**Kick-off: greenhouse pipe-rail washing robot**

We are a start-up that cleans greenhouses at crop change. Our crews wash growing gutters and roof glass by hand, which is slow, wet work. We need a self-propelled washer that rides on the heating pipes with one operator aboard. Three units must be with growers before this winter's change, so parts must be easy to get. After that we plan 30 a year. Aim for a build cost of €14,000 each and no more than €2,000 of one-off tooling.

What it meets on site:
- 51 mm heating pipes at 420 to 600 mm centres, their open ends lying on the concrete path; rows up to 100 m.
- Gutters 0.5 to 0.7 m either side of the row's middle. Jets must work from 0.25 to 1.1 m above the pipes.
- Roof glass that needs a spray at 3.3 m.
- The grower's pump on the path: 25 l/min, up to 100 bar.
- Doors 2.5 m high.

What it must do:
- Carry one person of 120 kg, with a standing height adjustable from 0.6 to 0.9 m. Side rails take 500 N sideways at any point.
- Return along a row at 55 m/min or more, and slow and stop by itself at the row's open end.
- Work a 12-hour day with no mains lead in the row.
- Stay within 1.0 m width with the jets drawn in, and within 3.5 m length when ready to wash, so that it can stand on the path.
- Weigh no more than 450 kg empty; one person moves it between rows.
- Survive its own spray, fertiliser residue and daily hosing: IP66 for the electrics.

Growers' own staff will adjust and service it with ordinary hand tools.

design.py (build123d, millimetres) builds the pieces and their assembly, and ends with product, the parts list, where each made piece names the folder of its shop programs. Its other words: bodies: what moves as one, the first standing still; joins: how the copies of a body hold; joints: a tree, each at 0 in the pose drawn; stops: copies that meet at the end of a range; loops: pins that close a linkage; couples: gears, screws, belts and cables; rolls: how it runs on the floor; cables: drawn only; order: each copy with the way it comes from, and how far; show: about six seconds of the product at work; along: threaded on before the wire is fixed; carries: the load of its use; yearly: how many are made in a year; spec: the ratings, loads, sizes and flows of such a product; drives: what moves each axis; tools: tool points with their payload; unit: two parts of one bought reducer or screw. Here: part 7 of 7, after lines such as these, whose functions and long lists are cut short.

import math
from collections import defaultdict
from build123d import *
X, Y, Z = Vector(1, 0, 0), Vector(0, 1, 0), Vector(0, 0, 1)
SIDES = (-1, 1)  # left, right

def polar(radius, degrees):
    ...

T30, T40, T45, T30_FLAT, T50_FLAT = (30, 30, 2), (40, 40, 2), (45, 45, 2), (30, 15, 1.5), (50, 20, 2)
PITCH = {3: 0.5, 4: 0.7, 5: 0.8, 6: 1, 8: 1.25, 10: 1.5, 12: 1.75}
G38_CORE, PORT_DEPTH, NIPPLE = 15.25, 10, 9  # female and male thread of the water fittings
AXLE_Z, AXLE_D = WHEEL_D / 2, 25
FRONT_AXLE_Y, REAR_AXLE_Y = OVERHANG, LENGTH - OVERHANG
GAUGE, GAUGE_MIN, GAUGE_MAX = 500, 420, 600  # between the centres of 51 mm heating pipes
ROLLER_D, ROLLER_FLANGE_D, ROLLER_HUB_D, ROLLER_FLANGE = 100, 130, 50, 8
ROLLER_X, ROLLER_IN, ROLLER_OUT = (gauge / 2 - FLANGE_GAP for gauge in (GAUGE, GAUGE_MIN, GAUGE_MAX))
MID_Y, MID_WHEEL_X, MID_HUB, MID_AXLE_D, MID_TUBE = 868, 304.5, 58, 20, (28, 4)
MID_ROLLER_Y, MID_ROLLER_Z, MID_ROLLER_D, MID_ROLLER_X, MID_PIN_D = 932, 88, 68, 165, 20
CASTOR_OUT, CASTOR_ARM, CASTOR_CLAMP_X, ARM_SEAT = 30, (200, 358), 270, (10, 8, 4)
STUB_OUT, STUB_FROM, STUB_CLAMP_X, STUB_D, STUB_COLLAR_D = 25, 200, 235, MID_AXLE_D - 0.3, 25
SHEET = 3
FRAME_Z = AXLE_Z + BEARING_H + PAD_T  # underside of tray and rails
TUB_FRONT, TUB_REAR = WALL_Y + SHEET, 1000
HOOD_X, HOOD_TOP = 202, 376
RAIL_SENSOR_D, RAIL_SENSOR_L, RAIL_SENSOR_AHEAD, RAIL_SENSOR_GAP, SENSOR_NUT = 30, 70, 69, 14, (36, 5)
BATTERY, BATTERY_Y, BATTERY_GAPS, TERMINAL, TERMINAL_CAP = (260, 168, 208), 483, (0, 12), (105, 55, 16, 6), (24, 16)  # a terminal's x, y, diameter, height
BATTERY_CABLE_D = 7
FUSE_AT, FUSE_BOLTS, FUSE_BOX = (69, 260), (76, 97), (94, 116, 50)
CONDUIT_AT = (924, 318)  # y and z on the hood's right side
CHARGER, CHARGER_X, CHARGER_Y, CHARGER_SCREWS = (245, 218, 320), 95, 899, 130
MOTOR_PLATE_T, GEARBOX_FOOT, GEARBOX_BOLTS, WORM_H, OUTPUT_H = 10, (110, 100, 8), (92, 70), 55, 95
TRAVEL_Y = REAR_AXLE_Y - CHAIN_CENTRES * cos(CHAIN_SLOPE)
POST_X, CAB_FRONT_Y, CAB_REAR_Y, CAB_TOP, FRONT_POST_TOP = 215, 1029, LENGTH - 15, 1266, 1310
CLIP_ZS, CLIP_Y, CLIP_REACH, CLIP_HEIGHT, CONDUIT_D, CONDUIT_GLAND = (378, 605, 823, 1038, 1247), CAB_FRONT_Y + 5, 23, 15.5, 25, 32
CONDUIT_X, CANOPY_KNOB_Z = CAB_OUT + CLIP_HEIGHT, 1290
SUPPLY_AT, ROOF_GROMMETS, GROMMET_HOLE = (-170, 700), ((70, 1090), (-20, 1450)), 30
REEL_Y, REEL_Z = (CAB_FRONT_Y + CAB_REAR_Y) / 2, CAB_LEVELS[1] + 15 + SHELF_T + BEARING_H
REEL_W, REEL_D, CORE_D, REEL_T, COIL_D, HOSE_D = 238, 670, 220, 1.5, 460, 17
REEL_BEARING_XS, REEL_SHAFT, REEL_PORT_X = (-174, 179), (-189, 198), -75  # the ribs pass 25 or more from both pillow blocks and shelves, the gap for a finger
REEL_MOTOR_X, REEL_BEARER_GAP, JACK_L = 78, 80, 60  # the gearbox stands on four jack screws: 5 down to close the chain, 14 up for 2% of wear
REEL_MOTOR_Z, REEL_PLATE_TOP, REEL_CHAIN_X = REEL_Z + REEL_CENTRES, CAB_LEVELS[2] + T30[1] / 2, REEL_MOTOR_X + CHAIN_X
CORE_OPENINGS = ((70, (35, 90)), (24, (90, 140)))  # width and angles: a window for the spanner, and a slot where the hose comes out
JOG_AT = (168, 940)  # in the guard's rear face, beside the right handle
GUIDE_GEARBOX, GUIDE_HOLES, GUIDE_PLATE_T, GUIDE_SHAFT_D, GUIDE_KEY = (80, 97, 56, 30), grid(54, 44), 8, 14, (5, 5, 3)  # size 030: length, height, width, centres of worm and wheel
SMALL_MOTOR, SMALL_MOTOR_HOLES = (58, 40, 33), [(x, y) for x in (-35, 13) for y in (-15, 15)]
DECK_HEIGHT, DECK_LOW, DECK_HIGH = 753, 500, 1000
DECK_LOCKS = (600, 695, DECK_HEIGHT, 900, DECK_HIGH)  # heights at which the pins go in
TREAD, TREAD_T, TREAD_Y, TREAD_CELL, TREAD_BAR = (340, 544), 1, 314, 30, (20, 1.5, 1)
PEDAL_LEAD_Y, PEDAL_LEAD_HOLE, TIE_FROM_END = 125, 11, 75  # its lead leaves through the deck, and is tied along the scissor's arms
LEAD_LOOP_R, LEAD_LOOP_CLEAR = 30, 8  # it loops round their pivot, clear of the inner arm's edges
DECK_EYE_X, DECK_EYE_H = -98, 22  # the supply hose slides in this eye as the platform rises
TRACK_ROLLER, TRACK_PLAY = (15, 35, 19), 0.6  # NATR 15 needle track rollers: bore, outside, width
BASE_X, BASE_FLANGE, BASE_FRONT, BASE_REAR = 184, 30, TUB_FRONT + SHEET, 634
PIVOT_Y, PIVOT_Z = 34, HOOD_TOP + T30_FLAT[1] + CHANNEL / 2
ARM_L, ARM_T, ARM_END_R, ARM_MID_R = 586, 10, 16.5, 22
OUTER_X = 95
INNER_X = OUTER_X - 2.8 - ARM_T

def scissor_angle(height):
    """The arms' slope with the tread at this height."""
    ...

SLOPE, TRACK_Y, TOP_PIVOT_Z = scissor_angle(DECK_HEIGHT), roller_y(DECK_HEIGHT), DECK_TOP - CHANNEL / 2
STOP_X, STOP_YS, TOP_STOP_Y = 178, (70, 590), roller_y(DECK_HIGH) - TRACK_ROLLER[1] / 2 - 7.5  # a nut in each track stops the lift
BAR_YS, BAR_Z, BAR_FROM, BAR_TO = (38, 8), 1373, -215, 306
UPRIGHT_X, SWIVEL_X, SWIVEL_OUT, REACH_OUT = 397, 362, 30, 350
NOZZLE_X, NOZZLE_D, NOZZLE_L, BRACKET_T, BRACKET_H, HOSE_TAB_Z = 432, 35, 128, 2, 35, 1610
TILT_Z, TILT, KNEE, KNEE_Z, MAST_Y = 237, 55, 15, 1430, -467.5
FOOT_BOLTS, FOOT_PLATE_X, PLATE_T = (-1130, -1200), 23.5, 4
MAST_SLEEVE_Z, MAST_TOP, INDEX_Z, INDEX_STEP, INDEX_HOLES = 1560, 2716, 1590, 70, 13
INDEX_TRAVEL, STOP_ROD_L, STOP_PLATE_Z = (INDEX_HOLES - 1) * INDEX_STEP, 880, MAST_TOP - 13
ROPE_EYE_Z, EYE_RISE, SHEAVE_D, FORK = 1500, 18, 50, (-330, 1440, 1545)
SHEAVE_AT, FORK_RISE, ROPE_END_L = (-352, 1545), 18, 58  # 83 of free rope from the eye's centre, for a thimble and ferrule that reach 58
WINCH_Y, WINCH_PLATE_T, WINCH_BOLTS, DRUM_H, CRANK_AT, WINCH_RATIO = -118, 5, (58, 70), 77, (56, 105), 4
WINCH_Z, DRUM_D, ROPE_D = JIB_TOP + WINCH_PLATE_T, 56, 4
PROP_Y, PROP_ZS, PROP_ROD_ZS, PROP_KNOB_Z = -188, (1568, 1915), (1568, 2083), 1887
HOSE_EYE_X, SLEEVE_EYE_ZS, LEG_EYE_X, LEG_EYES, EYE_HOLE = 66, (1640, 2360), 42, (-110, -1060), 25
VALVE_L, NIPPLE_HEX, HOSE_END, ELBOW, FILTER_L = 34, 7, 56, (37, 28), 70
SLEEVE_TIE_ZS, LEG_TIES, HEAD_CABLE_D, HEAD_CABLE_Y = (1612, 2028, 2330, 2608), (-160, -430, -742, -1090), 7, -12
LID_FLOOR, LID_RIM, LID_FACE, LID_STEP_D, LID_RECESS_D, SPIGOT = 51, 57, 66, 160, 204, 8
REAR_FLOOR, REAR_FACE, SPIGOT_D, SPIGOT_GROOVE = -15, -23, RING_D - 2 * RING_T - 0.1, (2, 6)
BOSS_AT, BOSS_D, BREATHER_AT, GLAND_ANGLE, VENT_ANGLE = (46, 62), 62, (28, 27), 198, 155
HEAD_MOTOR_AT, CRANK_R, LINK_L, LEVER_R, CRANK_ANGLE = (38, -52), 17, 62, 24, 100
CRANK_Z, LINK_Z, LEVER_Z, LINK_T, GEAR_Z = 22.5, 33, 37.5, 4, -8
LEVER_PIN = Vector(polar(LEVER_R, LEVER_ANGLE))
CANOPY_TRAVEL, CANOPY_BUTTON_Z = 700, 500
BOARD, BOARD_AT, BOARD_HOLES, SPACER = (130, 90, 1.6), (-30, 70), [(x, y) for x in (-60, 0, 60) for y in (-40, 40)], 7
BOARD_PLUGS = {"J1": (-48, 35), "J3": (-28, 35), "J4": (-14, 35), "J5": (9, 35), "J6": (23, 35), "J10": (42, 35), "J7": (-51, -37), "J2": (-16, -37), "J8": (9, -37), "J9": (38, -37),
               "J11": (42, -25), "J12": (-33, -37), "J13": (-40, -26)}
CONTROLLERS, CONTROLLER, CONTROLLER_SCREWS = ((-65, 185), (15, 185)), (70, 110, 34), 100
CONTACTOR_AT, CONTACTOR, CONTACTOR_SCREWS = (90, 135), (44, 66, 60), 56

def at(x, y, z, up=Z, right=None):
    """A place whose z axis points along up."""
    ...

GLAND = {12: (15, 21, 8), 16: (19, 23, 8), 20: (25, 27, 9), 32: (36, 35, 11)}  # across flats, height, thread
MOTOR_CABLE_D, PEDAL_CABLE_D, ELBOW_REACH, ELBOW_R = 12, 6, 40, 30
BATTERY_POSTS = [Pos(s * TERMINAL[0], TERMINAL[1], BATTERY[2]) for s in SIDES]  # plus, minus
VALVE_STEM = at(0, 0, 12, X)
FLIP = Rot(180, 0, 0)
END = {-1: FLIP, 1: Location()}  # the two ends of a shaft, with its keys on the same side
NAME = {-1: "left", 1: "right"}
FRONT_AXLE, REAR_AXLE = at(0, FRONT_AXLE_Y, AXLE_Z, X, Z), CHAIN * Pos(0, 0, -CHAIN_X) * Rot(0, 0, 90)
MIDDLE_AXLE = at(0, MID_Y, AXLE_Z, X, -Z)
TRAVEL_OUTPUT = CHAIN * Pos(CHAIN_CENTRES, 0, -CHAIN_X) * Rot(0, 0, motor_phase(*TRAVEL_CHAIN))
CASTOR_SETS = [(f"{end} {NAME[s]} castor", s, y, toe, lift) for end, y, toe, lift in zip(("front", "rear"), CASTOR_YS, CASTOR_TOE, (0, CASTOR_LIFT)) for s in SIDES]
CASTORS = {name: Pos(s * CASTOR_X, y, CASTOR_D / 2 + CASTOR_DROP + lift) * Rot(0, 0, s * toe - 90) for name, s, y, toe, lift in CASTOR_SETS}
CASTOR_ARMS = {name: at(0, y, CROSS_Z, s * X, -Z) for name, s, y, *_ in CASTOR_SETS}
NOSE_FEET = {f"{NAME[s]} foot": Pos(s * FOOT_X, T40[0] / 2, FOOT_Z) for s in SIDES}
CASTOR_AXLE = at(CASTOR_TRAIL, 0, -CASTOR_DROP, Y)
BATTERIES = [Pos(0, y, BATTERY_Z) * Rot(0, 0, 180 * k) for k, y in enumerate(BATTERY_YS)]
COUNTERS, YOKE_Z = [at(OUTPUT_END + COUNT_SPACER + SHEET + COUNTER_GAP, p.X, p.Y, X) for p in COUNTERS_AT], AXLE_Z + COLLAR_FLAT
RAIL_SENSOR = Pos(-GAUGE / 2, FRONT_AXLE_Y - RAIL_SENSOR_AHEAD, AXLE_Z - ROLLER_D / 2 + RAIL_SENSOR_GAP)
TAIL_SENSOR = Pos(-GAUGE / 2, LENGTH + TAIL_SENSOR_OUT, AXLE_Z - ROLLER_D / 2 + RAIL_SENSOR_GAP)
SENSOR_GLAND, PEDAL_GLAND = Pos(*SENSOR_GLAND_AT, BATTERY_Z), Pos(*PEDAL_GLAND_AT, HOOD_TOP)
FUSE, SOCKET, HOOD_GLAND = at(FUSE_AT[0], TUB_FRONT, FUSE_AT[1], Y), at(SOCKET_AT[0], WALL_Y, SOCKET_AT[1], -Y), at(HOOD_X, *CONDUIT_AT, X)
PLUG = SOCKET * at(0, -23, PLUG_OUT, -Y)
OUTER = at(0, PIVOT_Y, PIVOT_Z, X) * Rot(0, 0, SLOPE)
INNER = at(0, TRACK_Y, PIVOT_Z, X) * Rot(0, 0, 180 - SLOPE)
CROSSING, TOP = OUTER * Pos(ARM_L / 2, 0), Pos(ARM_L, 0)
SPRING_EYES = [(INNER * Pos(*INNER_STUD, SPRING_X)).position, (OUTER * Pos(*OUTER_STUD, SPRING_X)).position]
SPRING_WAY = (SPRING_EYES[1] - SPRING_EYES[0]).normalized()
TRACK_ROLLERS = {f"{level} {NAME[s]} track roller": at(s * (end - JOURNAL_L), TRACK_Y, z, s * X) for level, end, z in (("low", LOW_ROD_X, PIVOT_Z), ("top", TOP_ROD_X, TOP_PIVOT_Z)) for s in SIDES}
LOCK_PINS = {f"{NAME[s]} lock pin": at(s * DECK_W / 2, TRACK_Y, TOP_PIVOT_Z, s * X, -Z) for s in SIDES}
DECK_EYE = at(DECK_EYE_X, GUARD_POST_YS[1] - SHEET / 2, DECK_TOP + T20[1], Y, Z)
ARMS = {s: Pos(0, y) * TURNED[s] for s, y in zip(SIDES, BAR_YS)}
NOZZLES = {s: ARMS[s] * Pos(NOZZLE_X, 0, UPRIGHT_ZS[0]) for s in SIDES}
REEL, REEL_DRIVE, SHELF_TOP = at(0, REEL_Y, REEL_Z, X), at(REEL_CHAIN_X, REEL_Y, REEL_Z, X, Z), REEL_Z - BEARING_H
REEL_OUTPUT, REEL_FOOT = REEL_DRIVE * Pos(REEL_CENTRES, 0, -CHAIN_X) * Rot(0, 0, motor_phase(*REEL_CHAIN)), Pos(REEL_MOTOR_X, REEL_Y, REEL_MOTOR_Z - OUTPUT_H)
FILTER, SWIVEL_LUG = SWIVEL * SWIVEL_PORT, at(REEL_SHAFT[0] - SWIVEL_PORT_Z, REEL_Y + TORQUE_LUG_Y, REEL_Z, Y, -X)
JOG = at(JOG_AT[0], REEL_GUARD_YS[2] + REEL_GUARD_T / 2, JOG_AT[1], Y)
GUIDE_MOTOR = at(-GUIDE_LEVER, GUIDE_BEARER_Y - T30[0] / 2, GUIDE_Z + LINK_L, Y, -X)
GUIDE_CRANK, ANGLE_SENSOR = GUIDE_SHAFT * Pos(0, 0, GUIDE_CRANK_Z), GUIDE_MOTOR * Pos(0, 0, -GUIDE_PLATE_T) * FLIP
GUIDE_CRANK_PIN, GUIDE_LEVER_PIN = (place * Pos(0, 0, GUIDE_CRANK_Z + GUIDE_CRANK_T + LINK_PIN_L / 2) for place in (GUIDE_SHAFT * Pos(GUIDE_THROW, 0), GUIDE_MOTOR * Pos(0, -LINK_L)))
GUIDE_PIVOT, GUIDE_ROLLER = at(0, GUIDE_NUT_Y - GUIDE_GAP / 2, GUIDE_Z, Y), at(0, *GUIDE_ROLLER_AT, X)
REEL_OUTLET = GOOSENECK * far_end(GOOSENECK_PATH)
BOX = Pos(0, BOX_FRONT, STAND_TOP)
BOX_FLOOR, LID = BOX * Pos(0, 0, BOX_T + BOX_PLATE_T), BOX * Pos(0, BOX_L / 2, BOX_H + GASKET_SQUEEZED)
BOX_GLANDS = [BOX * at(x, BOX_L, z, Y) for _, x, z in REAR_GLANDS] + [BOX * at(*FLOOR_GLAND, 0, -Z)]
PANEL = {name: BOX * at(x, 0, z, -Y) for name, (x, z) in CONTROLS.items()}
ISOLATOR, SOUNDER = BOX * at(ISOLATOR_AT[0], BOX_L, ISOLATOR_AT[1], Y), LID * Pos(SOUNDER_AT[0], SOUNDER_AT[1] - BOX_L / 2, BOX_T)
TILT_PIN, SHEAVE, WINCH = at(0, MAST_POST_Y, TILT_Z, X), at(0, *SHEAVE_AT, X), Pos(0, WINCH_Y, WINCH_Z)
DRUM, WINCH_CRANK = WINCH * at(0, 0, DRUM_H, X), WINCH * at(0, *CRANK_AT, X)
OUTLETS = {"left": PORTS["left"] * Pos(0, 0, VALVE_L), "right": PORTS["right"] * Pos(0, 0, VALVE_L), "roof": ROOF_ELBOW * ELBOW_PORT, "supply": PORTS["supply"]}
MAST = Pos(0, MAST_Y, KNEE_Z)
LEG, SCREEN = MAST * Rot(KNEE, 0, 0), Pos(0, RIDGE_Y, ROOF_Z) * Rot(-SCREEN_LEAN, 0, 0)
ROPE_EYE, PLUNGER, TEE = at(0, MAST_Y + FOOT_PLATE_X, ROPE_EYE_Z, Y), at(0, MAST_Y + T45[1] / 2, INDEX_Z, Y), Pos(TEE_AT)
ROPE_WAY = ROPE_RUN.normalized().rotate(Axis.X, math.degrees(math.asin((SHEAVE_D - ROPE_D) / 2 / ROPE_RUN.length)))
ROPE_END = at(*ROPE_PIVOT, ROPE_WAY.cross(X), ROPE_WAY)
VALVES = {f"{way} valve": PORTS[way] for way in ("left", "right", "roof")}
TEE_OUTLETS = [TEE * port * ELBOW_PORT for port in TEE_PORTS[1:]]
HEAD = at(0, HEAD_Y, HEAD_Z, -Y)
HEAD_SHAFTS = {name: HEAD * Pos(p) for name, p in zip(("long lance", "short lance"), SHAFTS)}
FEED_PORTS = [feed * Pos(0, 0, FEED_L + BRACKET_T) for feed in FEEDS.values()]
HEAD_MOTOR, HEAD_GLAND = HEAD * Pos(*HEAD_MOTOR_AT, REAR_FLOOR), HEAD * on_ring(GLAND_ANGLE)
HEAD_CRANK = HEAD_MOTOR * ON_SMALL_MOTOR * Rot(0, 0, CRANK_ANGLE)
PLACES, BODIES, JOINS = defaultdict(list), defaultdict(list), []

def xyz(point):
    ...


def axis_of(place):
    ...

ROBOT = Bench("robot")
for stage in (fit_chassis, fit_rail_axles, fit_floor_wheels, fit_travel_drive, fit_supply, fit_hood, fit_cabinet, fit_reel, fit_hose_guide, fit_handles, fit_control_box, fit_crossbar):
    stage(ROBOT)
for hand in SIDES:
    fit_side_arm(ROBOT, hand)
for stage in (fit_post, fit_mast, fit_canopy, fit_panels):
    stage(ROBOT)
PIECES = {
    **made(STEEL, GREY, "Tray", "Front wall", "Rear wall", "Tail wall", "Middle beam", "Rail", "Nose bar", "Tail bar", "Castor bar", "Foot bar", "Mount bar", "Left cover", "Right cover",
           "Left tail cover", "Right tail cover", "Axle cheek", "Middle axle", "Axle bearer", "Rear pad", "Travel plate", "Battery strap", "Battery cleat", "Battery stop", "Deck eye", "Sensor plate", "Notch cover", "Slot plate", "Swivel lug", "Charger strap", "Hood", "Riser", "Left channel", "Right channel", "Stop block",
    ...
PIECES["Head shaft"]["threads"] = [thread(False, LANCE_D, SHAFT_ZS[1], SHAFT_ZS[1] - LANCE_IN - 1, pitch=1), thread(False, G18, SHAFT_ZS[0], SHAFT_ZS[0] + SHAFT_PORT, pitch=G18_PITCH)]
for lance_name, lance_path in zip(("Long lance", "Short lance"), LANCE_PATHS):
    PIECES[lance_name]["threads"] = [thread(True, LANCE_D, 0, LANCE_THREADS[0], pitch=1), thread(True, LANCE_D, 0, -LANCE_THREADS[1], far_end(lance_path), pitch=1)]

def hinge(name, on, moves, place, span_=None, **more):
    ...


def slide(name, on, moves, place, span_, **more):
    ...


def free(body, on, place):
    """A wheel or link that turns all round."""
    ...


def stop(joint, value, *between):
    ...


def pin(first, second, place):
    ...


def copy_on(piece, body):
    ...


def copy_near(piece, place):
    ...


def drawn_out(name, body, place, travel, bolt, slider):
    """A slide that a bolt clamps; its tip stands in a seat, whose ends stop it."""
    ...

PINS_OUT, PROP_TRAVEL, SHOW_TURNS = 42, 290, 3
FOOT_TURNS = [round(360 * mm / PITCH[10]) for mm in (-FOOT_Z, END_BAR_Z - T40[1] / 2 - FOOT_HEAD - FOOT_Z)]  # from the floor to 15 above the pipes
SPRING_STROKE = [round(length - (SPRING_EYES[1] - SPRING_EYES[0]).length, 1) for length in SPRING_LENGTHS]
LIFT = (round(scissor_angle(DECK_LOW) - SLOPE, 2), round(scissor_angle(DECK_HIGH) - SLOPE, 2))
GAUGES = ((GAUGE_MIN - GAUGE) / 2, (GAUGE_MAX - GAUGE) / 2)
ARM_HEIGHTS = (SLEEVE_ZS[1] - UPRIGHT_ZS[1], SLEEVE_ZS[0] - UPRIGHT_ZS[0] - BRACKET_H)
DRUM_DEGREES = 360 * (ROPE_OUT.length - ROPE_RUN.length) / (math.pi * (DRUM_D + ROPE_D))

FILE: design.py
JOINTS = [
    hinge("travel", "chassis", "rear axle", REAR_AXLE),
    free("travel motor", "chassis", TRAVEL_OUTPUT),
    *[{**hinge(name, "chassis", name, place, FOOT_TURNS), "type": "screw", "pitch": PITCH[10]} for name, place in NOSE_FEET.items()],
    hinge("platform", "chassis", "outer frame", OUTER, LIFT, after={name: PINS_OUT for name in LOCK_PINS}, holds_by=["Lock pin-1", "Deck-1"]),
    hinge("scissor", "outer frame", "inner frame", CROSSING),
    hinge("deck level", "inner frame", "deck", INNER * TOP),
    *[free(name, "inner frame" if name.startswith("low") else "outer frame", place * Pos(0, 0, TRACK_ROLLER[2] / 2)) for name, place in TRACK_ROLLERS.items()],
    hinge("gas spring eye", "inner frame", "gas spring", at(*SPRING_EYES[0], X)),
    slide("gas spring stroke", "gas spring", "gas spring rod", at(*SPRING_EYES[1], SPRING_WAY, X), SPRING_STROKE),
    *[slide(name, "outer frame", name, place, (0, PINS_OUT), loose=True) for name, place in LOCK_PINS.items()],
    hinge("reel", "chassis", "reel", REEL),
    free("reel motor", "chassis", REEL_OUTPUT),
    hinge("hose guide", "chassis", "guide crank", GUIDE_MOTOR),
    free("guide link", "guide crank", GUIDE_CRANK_PIN),
    free("guide arm", "chassis", GUIDE_PIVOT),  # the link swings it 8 degrees each way, and its roller 108 mm
    free("guide roller", "guide arm", GUIDE_ROLLER),
    hinge("mast tilt", "chassis", "mast", TILT_PIN, (0, TILT)),
    free("sheave", "chassis", SHEAVE),
    free("winch drum", "chassis", DRUM),
    hinge("winch", "chassis", "winch crank", WINCH_CRANK, (0, round(DRUM_DEGREES * WINCH_RATIO)), holds_by=["Winch frame-1", "Winch crank-1"]),  # with the platform above 753 it is pumped to the front, on its ratchet
    slide("plunger", "mast top", "plunger", PLUNGER, (0, 8), holds_by=["Plunger body-1", "Plunger knob-1"]),
    slide("mast extension", "mast", "mast top", MAST, (0, INDEX_TRAVEL), after={"plunger": 8}, holds_by=["Plunger knob-1", "Mast tube-1"]),
    hinge("roof sweep", "mast top", "head crank", HEAD_CRANK),
    free("head link", "head crank", HEAD_CRANK * Pos(CRANK_R, 0, 12)),
    *[free(name, "mast top", place) for name, place in HEAD_SHAFTS.items()],  # the link swings them 90 degrees, one against the other
    *[hinge(name, "chassis", name, place * VALVE_STEM * FLIP, (0, 90), holds_by=[f"Valve body-{k}", f"Valve handle-{k}"]) for k, (name, place) in enumerate(VALVES.items(), 1)],  # shut at 90
    slide("canopy height", "chassis", "canopy", Pos(0, CAB_FRONT_Y, FRONT_POST_TOP), (0, CANOPY_TRAVEL), holds_by=["Star knob-2", "Canopy post-1"], comes_out=True),  # only with both buttons pressed
    slide("prop height", "chassis", "prop", Pos(0, PROP_Y, PROP_ZS[1]), (0, PROP_TRAVEL), after={"canopy height": CANOPY_TRAVEL}, holds_by=["Star knob-1", "Prop rod-1"], comes_out=True),
]
STOPS = [stop("platform", LIFT[0], "Deck-1", "Stop block-1"), stop("platform", LIFT[1], copy_on("Track roller outer ring", "low left track roller"), copy_near("Lock nut M8", (-BASE_X, TOP_STOP_Y, PIVOT_Z))),
         stop("mast tilt", 0, "Mast tube-1", "Jib-1"), stop("mast tilt", TILT, "Mast leg-1", "Mast post-1"), stop("mast extension", 0, "Mast cap-1", "Mast tube-1"),
         stop("mast extension", INDEX_TRAVEL, copy_near("Lock nut M6", (0, MAST_Y, STOP_PLATE_Z - INDEX_TRAVEL)), "Stop plate-1"),
         stop("canopy height", 0, "Canopy bar-3", "Prop rest-1"), stop("prop height", 0, "Prop rod-1", "Prop cap-1"),
         *[stop(name, FOOT_TURNS[1], copy_on("Levelling foot", name), "Nose bar-1") for name in NOSE_FEET]]
for name, place in CASTORS.items():
    clamp = CASTOR_ARMS[name] * Pos(0, 0, CASTOR_CLAMP_X)
    drawn_out(name + " track", name + " arm", clamp, CASTOR_OUT, copy_near("Bolt M8x16", clamp), copy_on("Castor arm", name + " arm"))
    JOINTS += [free(name, name + " arm", place), free(name + " wheel", name, place * CASTOR_AXLE)]
for k, s in enumerate(SIDES):
    side, arm = NAME[s], ARMS[s]
    clamp = MIDDLE_AXLE * END[s] * Pos(0, 0, STUB_CLAMP_X)
    drawn_out(f"{side} middle track", f"{side} stub", clamp, STUB_OUT, copy_near("Bolt M6x10", clamp), f"Wheel stub-{k + 1}")
    JOINTS += [free(f"{side} middle wheel", f"{side} stub", at(s * MID_WHEEL_X, MID_Y, AXLE_Z, X)), free(f"{side} middle roller", "chassis", at(s * MID_ROLLER_X, MID_ROLLER_Y, MID_ROLLER_Z, X))]
    front, rear, inner, outer = f"front {side}", f"rear {side}", f"Clamp collar-{2 * k + 1}", f"Clamp collar-{2 * k + 2}"
    JOINTS += [slide(front + " gauge", "chassis", front + " carriage", FRONT_AXLE * END[s] * Pos(0, 0, ROLLER_X), GAUGES, holds_by=[inner, "Front axle-1"]),
               free(front + " roller", front + " carriage", at(s * GAUGE / 2, FRONT_AXLE_Y, AXLE_Z, X)),
               slide(rear + " gauge", "rear axle", rear + " roller", REAR_AXLE * END[s] * Pos(0, 0, ROLLER_X), GAUGES, holds_by=[f"Keyed collar-{k + 1}", "Drive axle-1"])]
    STOPS += [stop(front + " gauge", GAUGES[0], inner, f"Axle bearer-{k + 1}"), stop(front + " gauge", GAUGES[1], outer, f"{side.capitalize()} cover-1"),
              stop(rear + " gauge", GAUGES[0], f"Rail roller-{k + 1}", f"Bearing insert-{k + 1}"), stop(rear + " gauge", GAUGES[1], f"Keyed collar-{k + 1}", f"Circlip-{k + 1}")]
    reach, sleeve, upright = (f"{side} {part}" for part in ("reach", "sleeve", "upright"))
    JOINTS += [slide(f"{side} arm reach", "deck", reach, arm * at(BAR_TO, 0, BAR_Z, X), (0, REACH_OUT), holds_by=[f"Wing screw-{3 * k + 1}", f"Reach tube-{k + 1}"], comes_out=True),  # only with its button pressed
               hinge(f"{side} arm swivel", reach, sleeve, arm * at(SWIVEL_X, 0, BAR_Z, -Y), (0, SWIVEL_OUT), holds_by=[copy_on("Friction washer", sleeve), f"Reach tube-{k + 1}"]),
               slide(f"{side} arm height", sleeve, upright, arm * Pos(UPRIGHT_X, 0, BAR_Z), ARM_HEIGHTS, holds_by=[copy_on("Wing screw", sleeve), f"Upright-{k + 1}"])]
    STOPS += [stop(f"{side} arm reach", 0, f"Arm gusset-{k + 1}", ("Rear crossbar-1", "Front crossbar-1")[k]),
              stop(f"{side} arm swivel", 0, f"Arm sleeve-{k + 1}", f"Arm gusset-{k + 1}"), stop(f"{side} arm swivel", SWIVEL_OUT, f"Arm sleeve-{k + 1}", f"Reach tube-{k + 1}"),
              stop(f"{side} arm height", ARM_HEIGHTS[0], f"Hose bracket-{k + 1}", f"Arm sleeve-{k + 1}"), stop(f"{side} arm height", ARM_HEIGHTS[1], f"Nozzle bracket-{k + 1}", f"Arm sleeve-{k + 1}")]


def cable(d, *points, finish="black rubber"):
    """Through points of (body, place, heading)."""
    return {"d": d, "finish": finish, "through": [[body, xyz(place), xyz(Vector(heading).normalized())] for body, place, heading in points]}


def leaves(body, place, out=HOSE_END):
    """Where a hose or lead leaves a fitting."""
    return body, place * Pos(0, 0, out), axis_of(place)


def enters(body, place, out=HOSE_END):
    return body, place * Pos(0, 0, out), -axis_of(place)


def fixed(*points):
    return [("chassis", place, heading) for place, heading in points]


def arm_hose(s):
    """Its loop holds the length that the lowest and widest setting asks."""
    side, y = NAME[s], BAR_YS[s > 0]
    return cable(HOSE_D, leaves("chassis", OUTLETS[side]), ("chassis", (s * 215 - 45, -88, 1340), (s, 0.1, 0.55)), ("deck", (s * 300 - 20, y - 145, 1625), (s * 0.35, 0, 1)),
                 (f"{side} upright", (s * 400, y - 70, 1700), (s * 0.9, 1, -0.25)), (f"{side} upright", (s * (NOZZLE_X + 1), y, HOSE_TAB_Z), -Z), enters(f"{side} upright", NOZZLES[s], BRACKET_T + HOSE_END))


DOWN_LEG = -axis_of(LEG)
# The slack that the hose and the head's cable give up as the mast extends
MAST_LOOP = [("mast", Vector(-48, -505, 1385), -Y), ("mast", Vector(-55, -685, 1215), -Y), ("mast", Vector(-55, -778, 1370), Z), ("mast top", Vector(-50, -610, 1530), (0, 1, 0.15)),
             ("mast top", Vector(-52, -430, 1578), (0, 1, 0.2)), ("mast top", Vector(8, -368, 1590), X), ("mast top", Vector(HOSE_EYE_X, -425, 1580), (0, -1, 0.3))]
HOSES = [
    *map(arm_hose, SIDES),
    cable(HOSE_D, leaves("reel", REEL_OUTLET), ("reel", REEL * Pos(*polar((CORE_D + HOSE_D) / 2, CORE_OPENINGS[1][1][1]), REEL_PORT_X), (0, *polar(1, CORE_OPENINGS[1][1][1] + 90)))),
    # Behind the deck the supply hose hangs in a loop, which gives up 140 mm at the platform's highest and 60 at its lowest
    cable(HOSE_D, leaves("chassis", FILTER, FILTER_L + HOSE_END), *fixed(*[((SUPPLY_AT[0] - 3, y, SUPPLY_AT[1]), -Y) for y in (1080, 980)]),
          *fixed(((-160, 905, 640), (0.1, -0.3, -1)), ((-135, 815, 500), (0.2, -1, 0))), ("deck", (-108, 715, 670), (0.1, -0.15, 1)), ("deck", DECK_EYE * Pos(DECK_EYE_H, 0), -Y),
          ("deck", (-104, 270, 779), (0, -1, 0.2)), ("deck", (-95, 150, 1040), (0.1, -0.4, 1)),
          *fixed(((-66, -40, 1150), (0, -1, 0.7))), enters("chassis", OUTLETS["supply"])),
    cable(HOSE_D, leaves("chassis", OUTLETS["roof"]), *fixed(((-55, -90, 1000), -Z), ((-52, -85, 430), -Z), ((-46, -128, 192), -Y)),
          *[("mast", LEG * Pos(-LEG_EYE_X, 0, z), -DOWN_LEG) for z in LEG_EYES[::-1]], *MAST_LOOP,
          *[("mast top", (HOSE_EYE_X, MAST_Y, z), Z) for z in SLEEVE_EYE_ZS], enters("mast top", TEE * FLIP, SHEET + HOSE_END)),
    *[cable(HOSE_D, leaves("mast top", outlet), ("mast top", (outlet.position.X * 0.8, -390, 2775), (-0.2 * s, 0, 1)), enters("mast top", inlet))
      for s, outlet, inlet in zip(SIDES, TEE_OUTLETS, FEED_PORTS[::-1])],
]
ROPE = cable(ROPE_D, ("winch drum", DRUM * Pos(0, -(DRUM_D + ROPE_D) / 2), -Y), ("chassis", SHEAVE * Pos(0, SHEAVE_D / 2 - 2), -Y), ("mast", ROPE_END * Pos(ROPE_END_L, 0), -ROPE_WAY), finish="steel")

# Electrics. Two strings of two gel batteries give 24 V, 140 Ah. Each string's plus -> its 40 A fuse -> conduit (2 x 10 mm2) -> isolator -> contactor -> both controllers; the conduit brings minus back.
# Travel motor 26 A, 65 A for 2 s: controller 1, by the red cable (2 x 4 + 7 x 0.5 mm2); its brake, 1 A: board J4, in the same cable.
# Reel motor 13 A, 33 A peak: controller 2, whose current limit sets the hose's pull, by the reel cable (2 x 2.5 + 4 x 0.25 mm2); its encoder's two channels: board J11, in the same cable.
# Guide motor 1.7 A: board J6, by a cable of its own (2 x 0.75 + 5 x 0.25 mm2); its set point and direction, and the crank's angle sensor: board J11.
# From the reel's count the program works out where the hose lies, 17 mm a turn, and turns the crank to the arc sine of that place.
# Head motor 1 A: board J5, by the conduit, the nose socket and the mast cable (4 x 1 mm2), through the sweep knob's speed control.
# Control rail 24 V (28.8 on charge), 5 A fuse and 33 V suppressor on the board: from the isolator to J1. Logic rail 5 V, 0.5 A: the board's converter, which takes up to 72 V.
# Run rail 24 V, 4 A: the control rail, out by J2, through both contacts of the stop button and back. It alone feeds the contactor's coil (0.3 A, J3), the drive rail and both small motors,
# so the button cuts all four drives and lets the brake fall in, whatever the program does.
# Drive rail 24 V, 1 A: the run rail through the foot switch's NO contact (J12, by the conduit) or the jog switch (J13). It alone feeds the brake's release and controller 1's enable (J9).
# The program also reads the foot switch's NC contact, and drops the contactor when the two disagree, as they do with a crushed or cut lead.
# The jog switch, by the handles, frees the brake and drives the floor wheels at 10 m/min, for the way onto and off the pipes; the rail sensors don't stop it then.
# The nose's rail sensor (by the conduit), the tail's and both count sensors (by the red cable): board J7. The row's length is set in metres on the board's switch SW1, and the count starts where the rail sensor finds the pipe.
# It goes faster than 10 m/min only while both count channels pulse and the rail sensor that leads is over 3 m from the end ahead; the tail's leaves the pipe 1.75 m before the count is back at nought.
# Slowing at 0.4 m/s2 takes 1.4 m, which leaves 1.6 m for slip: on the way in, slip makes it slow early at the far end, but late on the way out.
# From 10 m/min it stops on wet pipe in 35 of the 69 mm by which the rail sensor leads the rollers. Backing out, it obeys the tail's sensor, which leads them by 172 mm.
# Speed knob, direction switch and start button: J8. Controllers' set points: J9. Gauge and sounder: J10.
# Charger 20 A: to the batteries by its own 25 A fuse in the fuse box. It is double insulated, and its mains lead is plugged in only at rest.
PLUS, MINUS = ([(battery * post).position + Z * (TERMINAL[3] + BATTERY_CABLE_D / 2) for battery in BATTERIES] for post in BATTERY_POSTS)
FUSE_BACK, INSIDE_HOOD = TUB_FRONT + FUSE_BOX[2], Vector(HOOD_X - 50, *CONDUIT_AT)
LEAD_LOOP_X = INNER_X - LEAD_LOOP_CLEAR - PEDAL_CABLE_D / 2
GUIDE_LEAD = GUIDE_MOTOR * Pos(-GUIDE_GEARBOX[0] / 2 - 105, GUIDE_GEARBOX[3], GUIDE_GEARBOX[2] / 2)


def along_tub(x, z):
    """Beside the batteries, and round to the conduit."""
    return ((x, 260, z), Y), ((x, 825, z), Y), ((min(x, 135), 890, CONDUIT_AT[1]), (x < 0, 0.6, 0)), (INSIDE_HOOD, X), (HOOD_GLAND, X)


def wire(d, start, *rest, finish="black rubber"):
    return cable(d, *fixed(start, *rest), finish=finish)


def on_board(plug):
    return BOX_FLOOR * Pos(*BOARD_AT, SPACER + BOARD[2] + 5) * Pos(BOARD_PLUGS[plug]), -Y - Z


def behind(place, depth=45):
    """The terminals of a panel device, or the inner end of a gland."""
    return place * Pos(0, 0, -depth), -axis_of(place)


PANEL_PLUGS = {"Speed knob": ["J8"], "Direction switch": ["J8"], "Start button": ["J8"], "Stop button": ["J2"], "Battery gauge": ["J10"]}
LEADS = [
    *[wire(BATTERY_CABLE_D, (PLUS[k], Y), (MINUS[k + 1], Y)) for k in (0, 2)],
    *[wire(BATTERY_CABLE_D, (post, X), (post + X * 22, X), ((150, post.Y - 50, z), -Y), ((150, 135, z), -Y), ((x, FUSE_BACK, z - 40), -Y), finish=finish)
      for post, x, z, finish in ((MINUS[0], 105, 350, "black rubber"), (PLUS[1], 90, 340, "red rubber"), (MINUS[2], 105, 330, "black rubber"), (PLUS[3], 90, 320, "red rubber"))],
    wire(7, ((100, FUSE_BACK, 255), Y), ((160, 140, 280), Y), *along_tub(165, 280)),
    wire(7, ((100, FUSE_BACK, 270), Y), ((160, 140, 295), Y), *along_tub(165, 295), finish="red rubber"),
    wire(8, ((CHARGER_X, CHARGER_Y, HOOD_TOP - 24), -Z), ((145, 860, 325), (0.6, -1, 0)), ((165, 790, 325), -Y), ((162, 120, 320), -Y), ((70, FUSE_BACK, 305), -Y)),
    wire(6, (SOCKET, Y), *along_tub(178, 305)),
    cable(4, leaves("front left carriage", RAIL_SENSOR, RAIL_SENSOR_L), *fixed(((-250, 36, 146), -Y), ((-232, 18, 126), (1, 0, -0.4)), ((-186, 34, 116), (0.6, 1, 0)), (SENSOR_GLAND * Pos(0, 0, -GLAND[12][2]), Z),
          (SENSOR_GLAND * Pos(0, 0, GLAND[12][1]), Z), *along_tub(-168, 285))),
    cable(PEDAL_CABLE_D, ("deck", (0, PEDAL_LEAD_Y, DECK_HEIGHT - 7), -Z), ("deck", (10, 95, TOP_PIVOT_Z - 20), (0.4, -1, 0)), ("deck", (46, 57, TOP_PIVOT_Z - 16), X),
          *[("inner frame", INNER * Pos(along, aside, x), -INNER.x_axis.direction)
            for along, aside, x in ((ARM_L - TIE_FROM_END, 0, INNER_X - PEDAL_CABLE_D / 2), (ARM_L / 2 + 100, 0, LEAD_LOOP_X), (ARM_L / 2, -LEAD_LOOP_R, LEAD_LOOP_X))],
          ("inner frame", CROSSING.position + (LEAD_LOOP_X, LEAD_LOOP_R, 0), -Z), ("outer frame", CROSSING * Pos(0, -LEAD_LOOP_R, LEAD_LOOP_X), -OUTER.x_axis.direction),
          *[("outer frame", OUTER * Pos(along, 0, x - PEDAL_CABLE_D / 2), -OUTER.x_axis.direction) for along, x in ((ARM_L / 2 - 100, INNER_X - 2), (TIE_FROM_END + 55, INNER_X - 2), (TIE_FROM_END, OUTER_X))],
          ("outer frame", OUTER * Pos(34, 0, 50), -X), *fixed((PEDAL_GLAND * Pos(25, 0, 55), -X), (PEDAL_GLAND * Pos(0, 0, GLAND[12][1]), -Z), (PEDAL_GLAND * Pos(0, 0, -GLAND[12][2]), -Z),
                                                            ((-140, 110, 310), (-1, 1, 0)), *along_tub(-160, 300))),
    wire(PEDAL_CABLE_D, behind(JOG), ((JOG_AT[0], 1600, 1010), Z), ((JOG_AT[0], 1590, 1110), Z), ((40, 1500, 1215), (-1, -0.6, 0.2)), ((ROOF_GROMMETS[1][0] - 3, ROOF_GROMMETS[1][1] + 8, CAB_TOP + 10), Z),
         (BOX_GLANDS[3] * Pos(0, 0, GLAND[12][1]), -Y), (BOX_GLANDS[3] * Pos(0, 0, -8), -Y)),
    wire(CONDUIT_D, (HOOD_GLAND * Pos(ELBOW_REACH, 0, CONDUIT_X - HOOD_X), Y), *[((CONDUIT_X, CLIP_Y - CLIP_REACH, z), Z) for z in CLIP_ZS], ((228, 1070, 1335), (-0.5, 1, 0.3)),
         ((165, 1130, 1396), (-0.2, 1, 0.2)), ((155, 1395, 1402), Y), ((95, 1462, 1415), -X), (BOX_GLANDS[0] * Pos(0, 0, GLAND[CONDUIT_GLAND][1]), -Y), (BOX_GLANDS[0], -Y)),

    wire(MOTOR_CABLE_D, (BOX_GLANDS[-1], -Z), (BOX_GLANDS[-1] * Pos(0, 0, GLAND[20][1]), -Z), ((*ROOF_GROMMETS[0], CAB_TOP), -Z), ((170, 1065, 1000), -Z), ((170, 1062, 330), -Z),
         ((0, TRAVEL_Y - 290, FRAME_Z + MOTOR_PLATE_T + WORM_H), Y), finish="red rubber"),
    *[wire(4, (counter * Pos(0, 0, 70), X), ((180, 1400, counter.position.Z), -Y), ((175, 1120, 240), -Y), ((170, 1062, 330), Z)) for counter in COUNTERS],
    wire(4, (TAIL_SENSOR * Pos(0, 0, RAIL_SENSOR_L), Z), ((-187, 1780, 216), (0.2, -1, 0.2)), ((-183, 1700, 222), -Y), ((-183, 1150, 235), -Y), ((-60, 1066, 335), X), ((170, 1062, 330), X)),
    wire(MOTOR_CABLE_D, (BOX_GLANDS[1], Y), (BOX_GLANDS[1] * Pos(0, 0, GLAND[20][1]), Y), ((ROOF_GROMMETS[1][0] + 4, ROOF_GROMMETS[1][1], CAB_TOP + 10), -Z), ((-20, 1400, 1170), -Y),
         ((-10, 1160, 1155), (0.3, -1, 0)), ((REEL_MOTOR_X, REEL_Y - 250, REEL_MOTOR_Z - OUTPUT_H + WORM_H), Y)),
    wire(HEAD_CABLE_D, (on_board("J6")[0], Y + Z), (BOX * Pos(-30, 190, 62), Y), (BOX_GLANDS[2] * Pos(0, 0, -8), Y), (BOX_GLANDS[2] * Pos(0, 0, GLAND[16][1]), Y),
         ((ROOF_GROMMETS[1][0] - 6, ROOF_GROMMETS[1][1], CAB_TOP + 10), -Z), ((0, 1530, 1175), Y), ((45, 1620, 1167), Y), (GUIDE_LEAD, -X)),
    wire(4, (ANGLE_SENSOR * Pos(-14, 0, 9), X), ((-40, 1600, 1150), X), (GUIDE_LEAD, (-0.3, 1, 0))),
    cable(HEAD_CABLE_D, leaves("chassis", PLUG, 58), *fixed(((140, -70, 150), (-0.5, -1, -0.3)), ((75, -135, 190), (-1, -0.6, 1))), ("mast", LEG * Pos(40, -24, FOOT_BOLTS[0] - 20), -DOWN_LEG),
          *[("mast", LEG * Pos((T40[0] + HEAD_CABLE_D) / 2, HEAD_CABLE_Y, z), -DOWN_LEG) for z in LEG_TIES[::-1]], ("mast", (5, -490, 1345), (-0.6, -1, 0)),
          *[(body, point + (-13 if point.X > 50 else 13, 0, 0) + (0, 0, 13 * (abs(point.X) < 20)), heading) for body, point, heading in MAST_LOOP[1:]],
          *[("mast top", ((T45[0] + HEAD_CABLE_D) / 2, MAST_Y + HEAD_CABLE_Y, z), Z) for z in SLEEVE_TIE_ZS], ("mast top", (30, -500, 2750), (-0.2, -0.3, 1)), ("mast top", (-40, -540, 2800), (-1, 0, 1)),
          ("mast top", (-66, -555, 2900), (-0.3, 0, 1)), ("mast top", (-104, -560, 2936), -X), ("mast top", (-132, -575, 2865), (-0.4, -0.3, -1)), ("mast top", (-171, -612, 2808), (0, -0.5, -1)),
          enters("mast top", HEAD_GLAND, GLAND[12][1]), enters("mast top", HEAD_GLAND, -10)),
    cable(4, enters("mast top", HEAD_GLAND, -10), ("mast top", HEAD * Pos(-72, 40, 30), X + Z), ("mast top", HEAD * Pos(BOSS_AT[0] - 12, BOSS_AT[1], LID_FLOOR - 8), X)),
    cable(4, ("mast top", HEAD * Pos(*BOSS_AT, LID_FLOOR - 14), Y), ("mast top", HEAD * Pos(-40, 70, 0), -X), ("mast top", HEAD * Pos(-82, -10, 0), -Z),
          ("mast top", HEAD * Pos(HEAD_MOTOR_AT[0] - 92, HEAD_MOTOR_AT[1], REAR_FLOOR + SMALL_MOTOR[2] / 2), X)),
    *[wire(3, behind(PANEL[device]), on_board(plug)) for device, plugs in PANEL_PLUGS.items() for plug in plugs],
    wire(3, (BOX_FLOOR * Pos(CONTACTOR_AT[0], CONTACTOR_AT[1] - 16, CONTACTOR[2]), Z), (BOX * Pos(20, 120, 85), -X), on_board("J3")),
    *[wire(3, behind(BOX_GLANDS[k], 8), (BOX * Pos(x, 190, 75), -Y), on_board(plug)) for k, x, plug in ((1, -10, "J11"), (2, -22, "J11"), (3, -50, "J13"))],
    wire(3, behind(SOUNDER), on_board("J10")),
    wire(4, behind(ISOLATOR), (BOX * Pos(-80, 140, 60), -Y - Z), on_board("J1"), finish="red rubber"),
    wire(7, (BOX_GLANDS[0] * Pos(0, 0, -8), -Y), (BOX * Pos(0, 215, 95), -X), (ISOLATOR * Pos(0, 0, -45), Y), finish="red rubber"),
    wire(7, (ISOLATOR * Pos(0, 0, -45), -Y), (BOX * Pos(20, 150, 115), X), (BOX_FLOOR * Pos(CONTACTOR_AT[0] - 12, CONTACTOR_AT[1], CONTACTOR[2] + 12), -Z), finish="red rubber"),
    *[wire(6, (BOX_FLOOR * Pos(CONTACTOR_AT[0] + 12, CONTACTOR_AT[1], CONTACTOR[2] + 12), Z), (BOX * Pos(50, y - 50, 125), -X), (BOX_FLOOR * Pos(x + 24, y - 34, CONTROLLER[2] + 6), -Z), finish="red rubber")
      for x, y in CONTROLLERS],
    *[wire(6, (BOX_GLANDS[0] * Pos(0, 0, -8), -Y), (BOX_FLOOR * Pos(x + 12, y - 34, CONTROLLER[2] + 6), -Z)) for x, y in CONTROLLERS],
    wire(6, (BOX_FLOOR * Pos(CONTROLLERS[0][0] - 24, CONTROLLERS[0][1] - 34, CONTROLLER[2] + 6), Z), (BOX * Pos(10, 80, 90), (1, -0.6, 0)), (BOX_GLANDS[-1] * Pos(0, 0, -8), -Z)),
    wire(6, (BOX_FLOOR * Pos(CONTROLLERS[1][0] - 24, CONTROLLERS[1][1] - 34, CONTROLLER[2] + 6), Z), (BOX_GLANDS[1] * Pos(0, 0, -8), Y)),
    *[wire(3, (BOX_FLOOR * Pos(x, y - 34, CONTROLLER[2] + 6), Z), (BOX * Pos(20, 95, 55), -Y), on_board("J9")) for x, y in CONTROLLERS],
    *[wire(3, behind(BOX_GLANDS[0], 8), (BOX * Pos(40, 200, 65), -Y), (BOX * Pos(-20, 130, 55), -Y), on_board(plug)) for plug in ("J5", "J7", "J12")],
    *[wire(3, behind(BOX_GLANDS[-1], 8), (BOX * Pos(45, 75, 42), Y - X), (BOX * Pos(-30, 125, 45), -X), on_board(plug)) for plug in ("J4", "J7")],
]


def water(start, end):
    """From one hose's nipple to another's."""
    inside = Pos(0, 0, NIPPLE_HEX + NIPPLE / 2)
    return {"of": "water", "bar": 60, "in": xyz(start * inside), "out": xyz(end * inside), "bore": 7}


product = {
    "name": "Pipe-rail greenhouse washer",
    "yearly": 30,
    "pieces": PIECES,
    "bodies": dict(BODIES),
    "joins": JOINS,
    "joints": JOINTS,
    "stops": STOPS,
    "loops": [*[{**pin("chassis" if name.startswith("low") else "deck", name, place * Pos(0, 0, TRACK_ROLLER[2] / 2)), "type": "slot", "along": xyz(Y)} for name, place in TRACK_ROLLERS.items()],
              pin("gas spring rod", "outer frame", at(*SPRING_EYES[1], X)),
              pin("guide link", "guide arm", GUIDE_LEVER_PIN), pin("head link", "long lance", HEAD * Pos(LEVER_PIN.X, LEVER_PIN.Y, LINK_Z + LINK_T / 2))],
    "couples": [{"follows": "travel motor", "drive": "travel", "between": ["Sprocket-1", "Axle sprocket-1"], "belt": "Chain-1"},
                {"follows": "reel motor", "drive": "reel", "between": ["Sprocket-2", "Reel sprocket-1"], "belt": "Reel chain-1"},
                {"follows": "short lance", "drive": "long lance", "ratio": -1, "between": ["Head gear-2", "Head gear-1"]},
                {"follows": "winch drum", "drive": "winch", "ratio": -1 / WINCH_RATIO, "between": ["Winch drum-1", "Winch crank-1"], "unit": True},
                {"follows": "mast tilt", "drive": "winch drum", "ratio": -TILT * WINCH_RATIO / round(DRUM_DEGREES * WINCH_RATIO), "cable": True}],  # the mean of a ratio that changes as it leans
    "drives": [{"joint": "travel", "by": ["Travel motor-1", "Travel motor shaft-1"], "rated": 19, "peak": 48, "speed": 1200, "brake": True},
               {"joint": "reel", "by": ["Reel motor-1", "Reel motor shaft-1"], "rated": 20, "peak": 45, "speed": 529},
               {"joint": "hose guide", "by": ["Guide motor-1", "Guide motor shaft-1"], "rated": 20, "peak": 45, "speed": 36},
               {"joint": "roof sweep", "by": ["Head motor-1", "Head motor shaft-1"], "rated": 1.8, "peak": 4, "speed": 180}],
    "tools": [{"on": "Tread plate-1", "at": [0, TREAD_Y, DECK_HEIGHT], "payload_kg": 120}],
    "rolls": {"along": [0, -1, 0], "wheels": [["left middle wheel", "Wheel tyre-1"], ["right middle wheel", "Wheel tyre-2"],
                                           *[[name + " wheel", copy_on("Castor wheel", name + " wheel")] for name, *_, lift in CASTOR_SETS if not lift]]},
    "cables": [*HOSES, ROPE, *LEADS],
    "order": ROBOT.steps,
    "show": [{"move": {"left lock pin": PINS_OUT, "right lock pin": PINS_OUT, "plunger": 8}, "seconds": 0.4},
             {"move": {"platform": round(scissor_angle(DECK_LOCKS[0]) - SLOPE, 2), "mast extension": 5 * INDEX_STEP, "left arm reach": 150, "right arm reach": 150, "left arm height": -200, "right arm height": -200,
                       "left arm swivel": 20, "right arm swivel": 20, "canopy height": 250}, "seconds": 1.4},
             {"move": {"left lock pin": 0, "right lock pin": 0, "plunger": 0}, "seconds": 0.4},
             {"move": {"roll": round(SHOW_TURNS * math.pi * ROLLER_D), **{joint: SHOW_TURNS * 360 for joint in ("travel", "front left roller", "front right roller")}, "reel": 235, "hose guide": 10,
                       "roof sweep": 450}, "seconds": 2.6, "steady": True},
             {"move": {"winch": round(DRUM_DEGREES * WINCH_RATIO * 0.7), "roof sweep": 810, "hose guide": 80, "left valve": 90, "right valve": 90}, "seconds": 2}],
    "carries": [{"on": ["Tread plate-1"], "newtons": 1200}],
    "spec": {"size": [899, 3106, None], "grams": 350000, "volts": 24, "watts": 800, "ip": 66, "run_hours": 12,  # IP66 holds for the two main drives and the control box; the tub is vented
             "flows": [water(REEL_OUTLET, FILTER * Pos(0, 0, FILTER_L)), *[water(OUTLETS["supply"], OUTLETS[way]) for way in ("left", "right", "roof")]],
             "loads": [{"on": "Handrail-1", "newtons": 500, "way": [-1, 0, 0]}, {"on": "Nozzle body-1", "newtons": 70, "way": [0, 0, 1]}, {"in": "Manifold-1", "bar": 100}]},
}
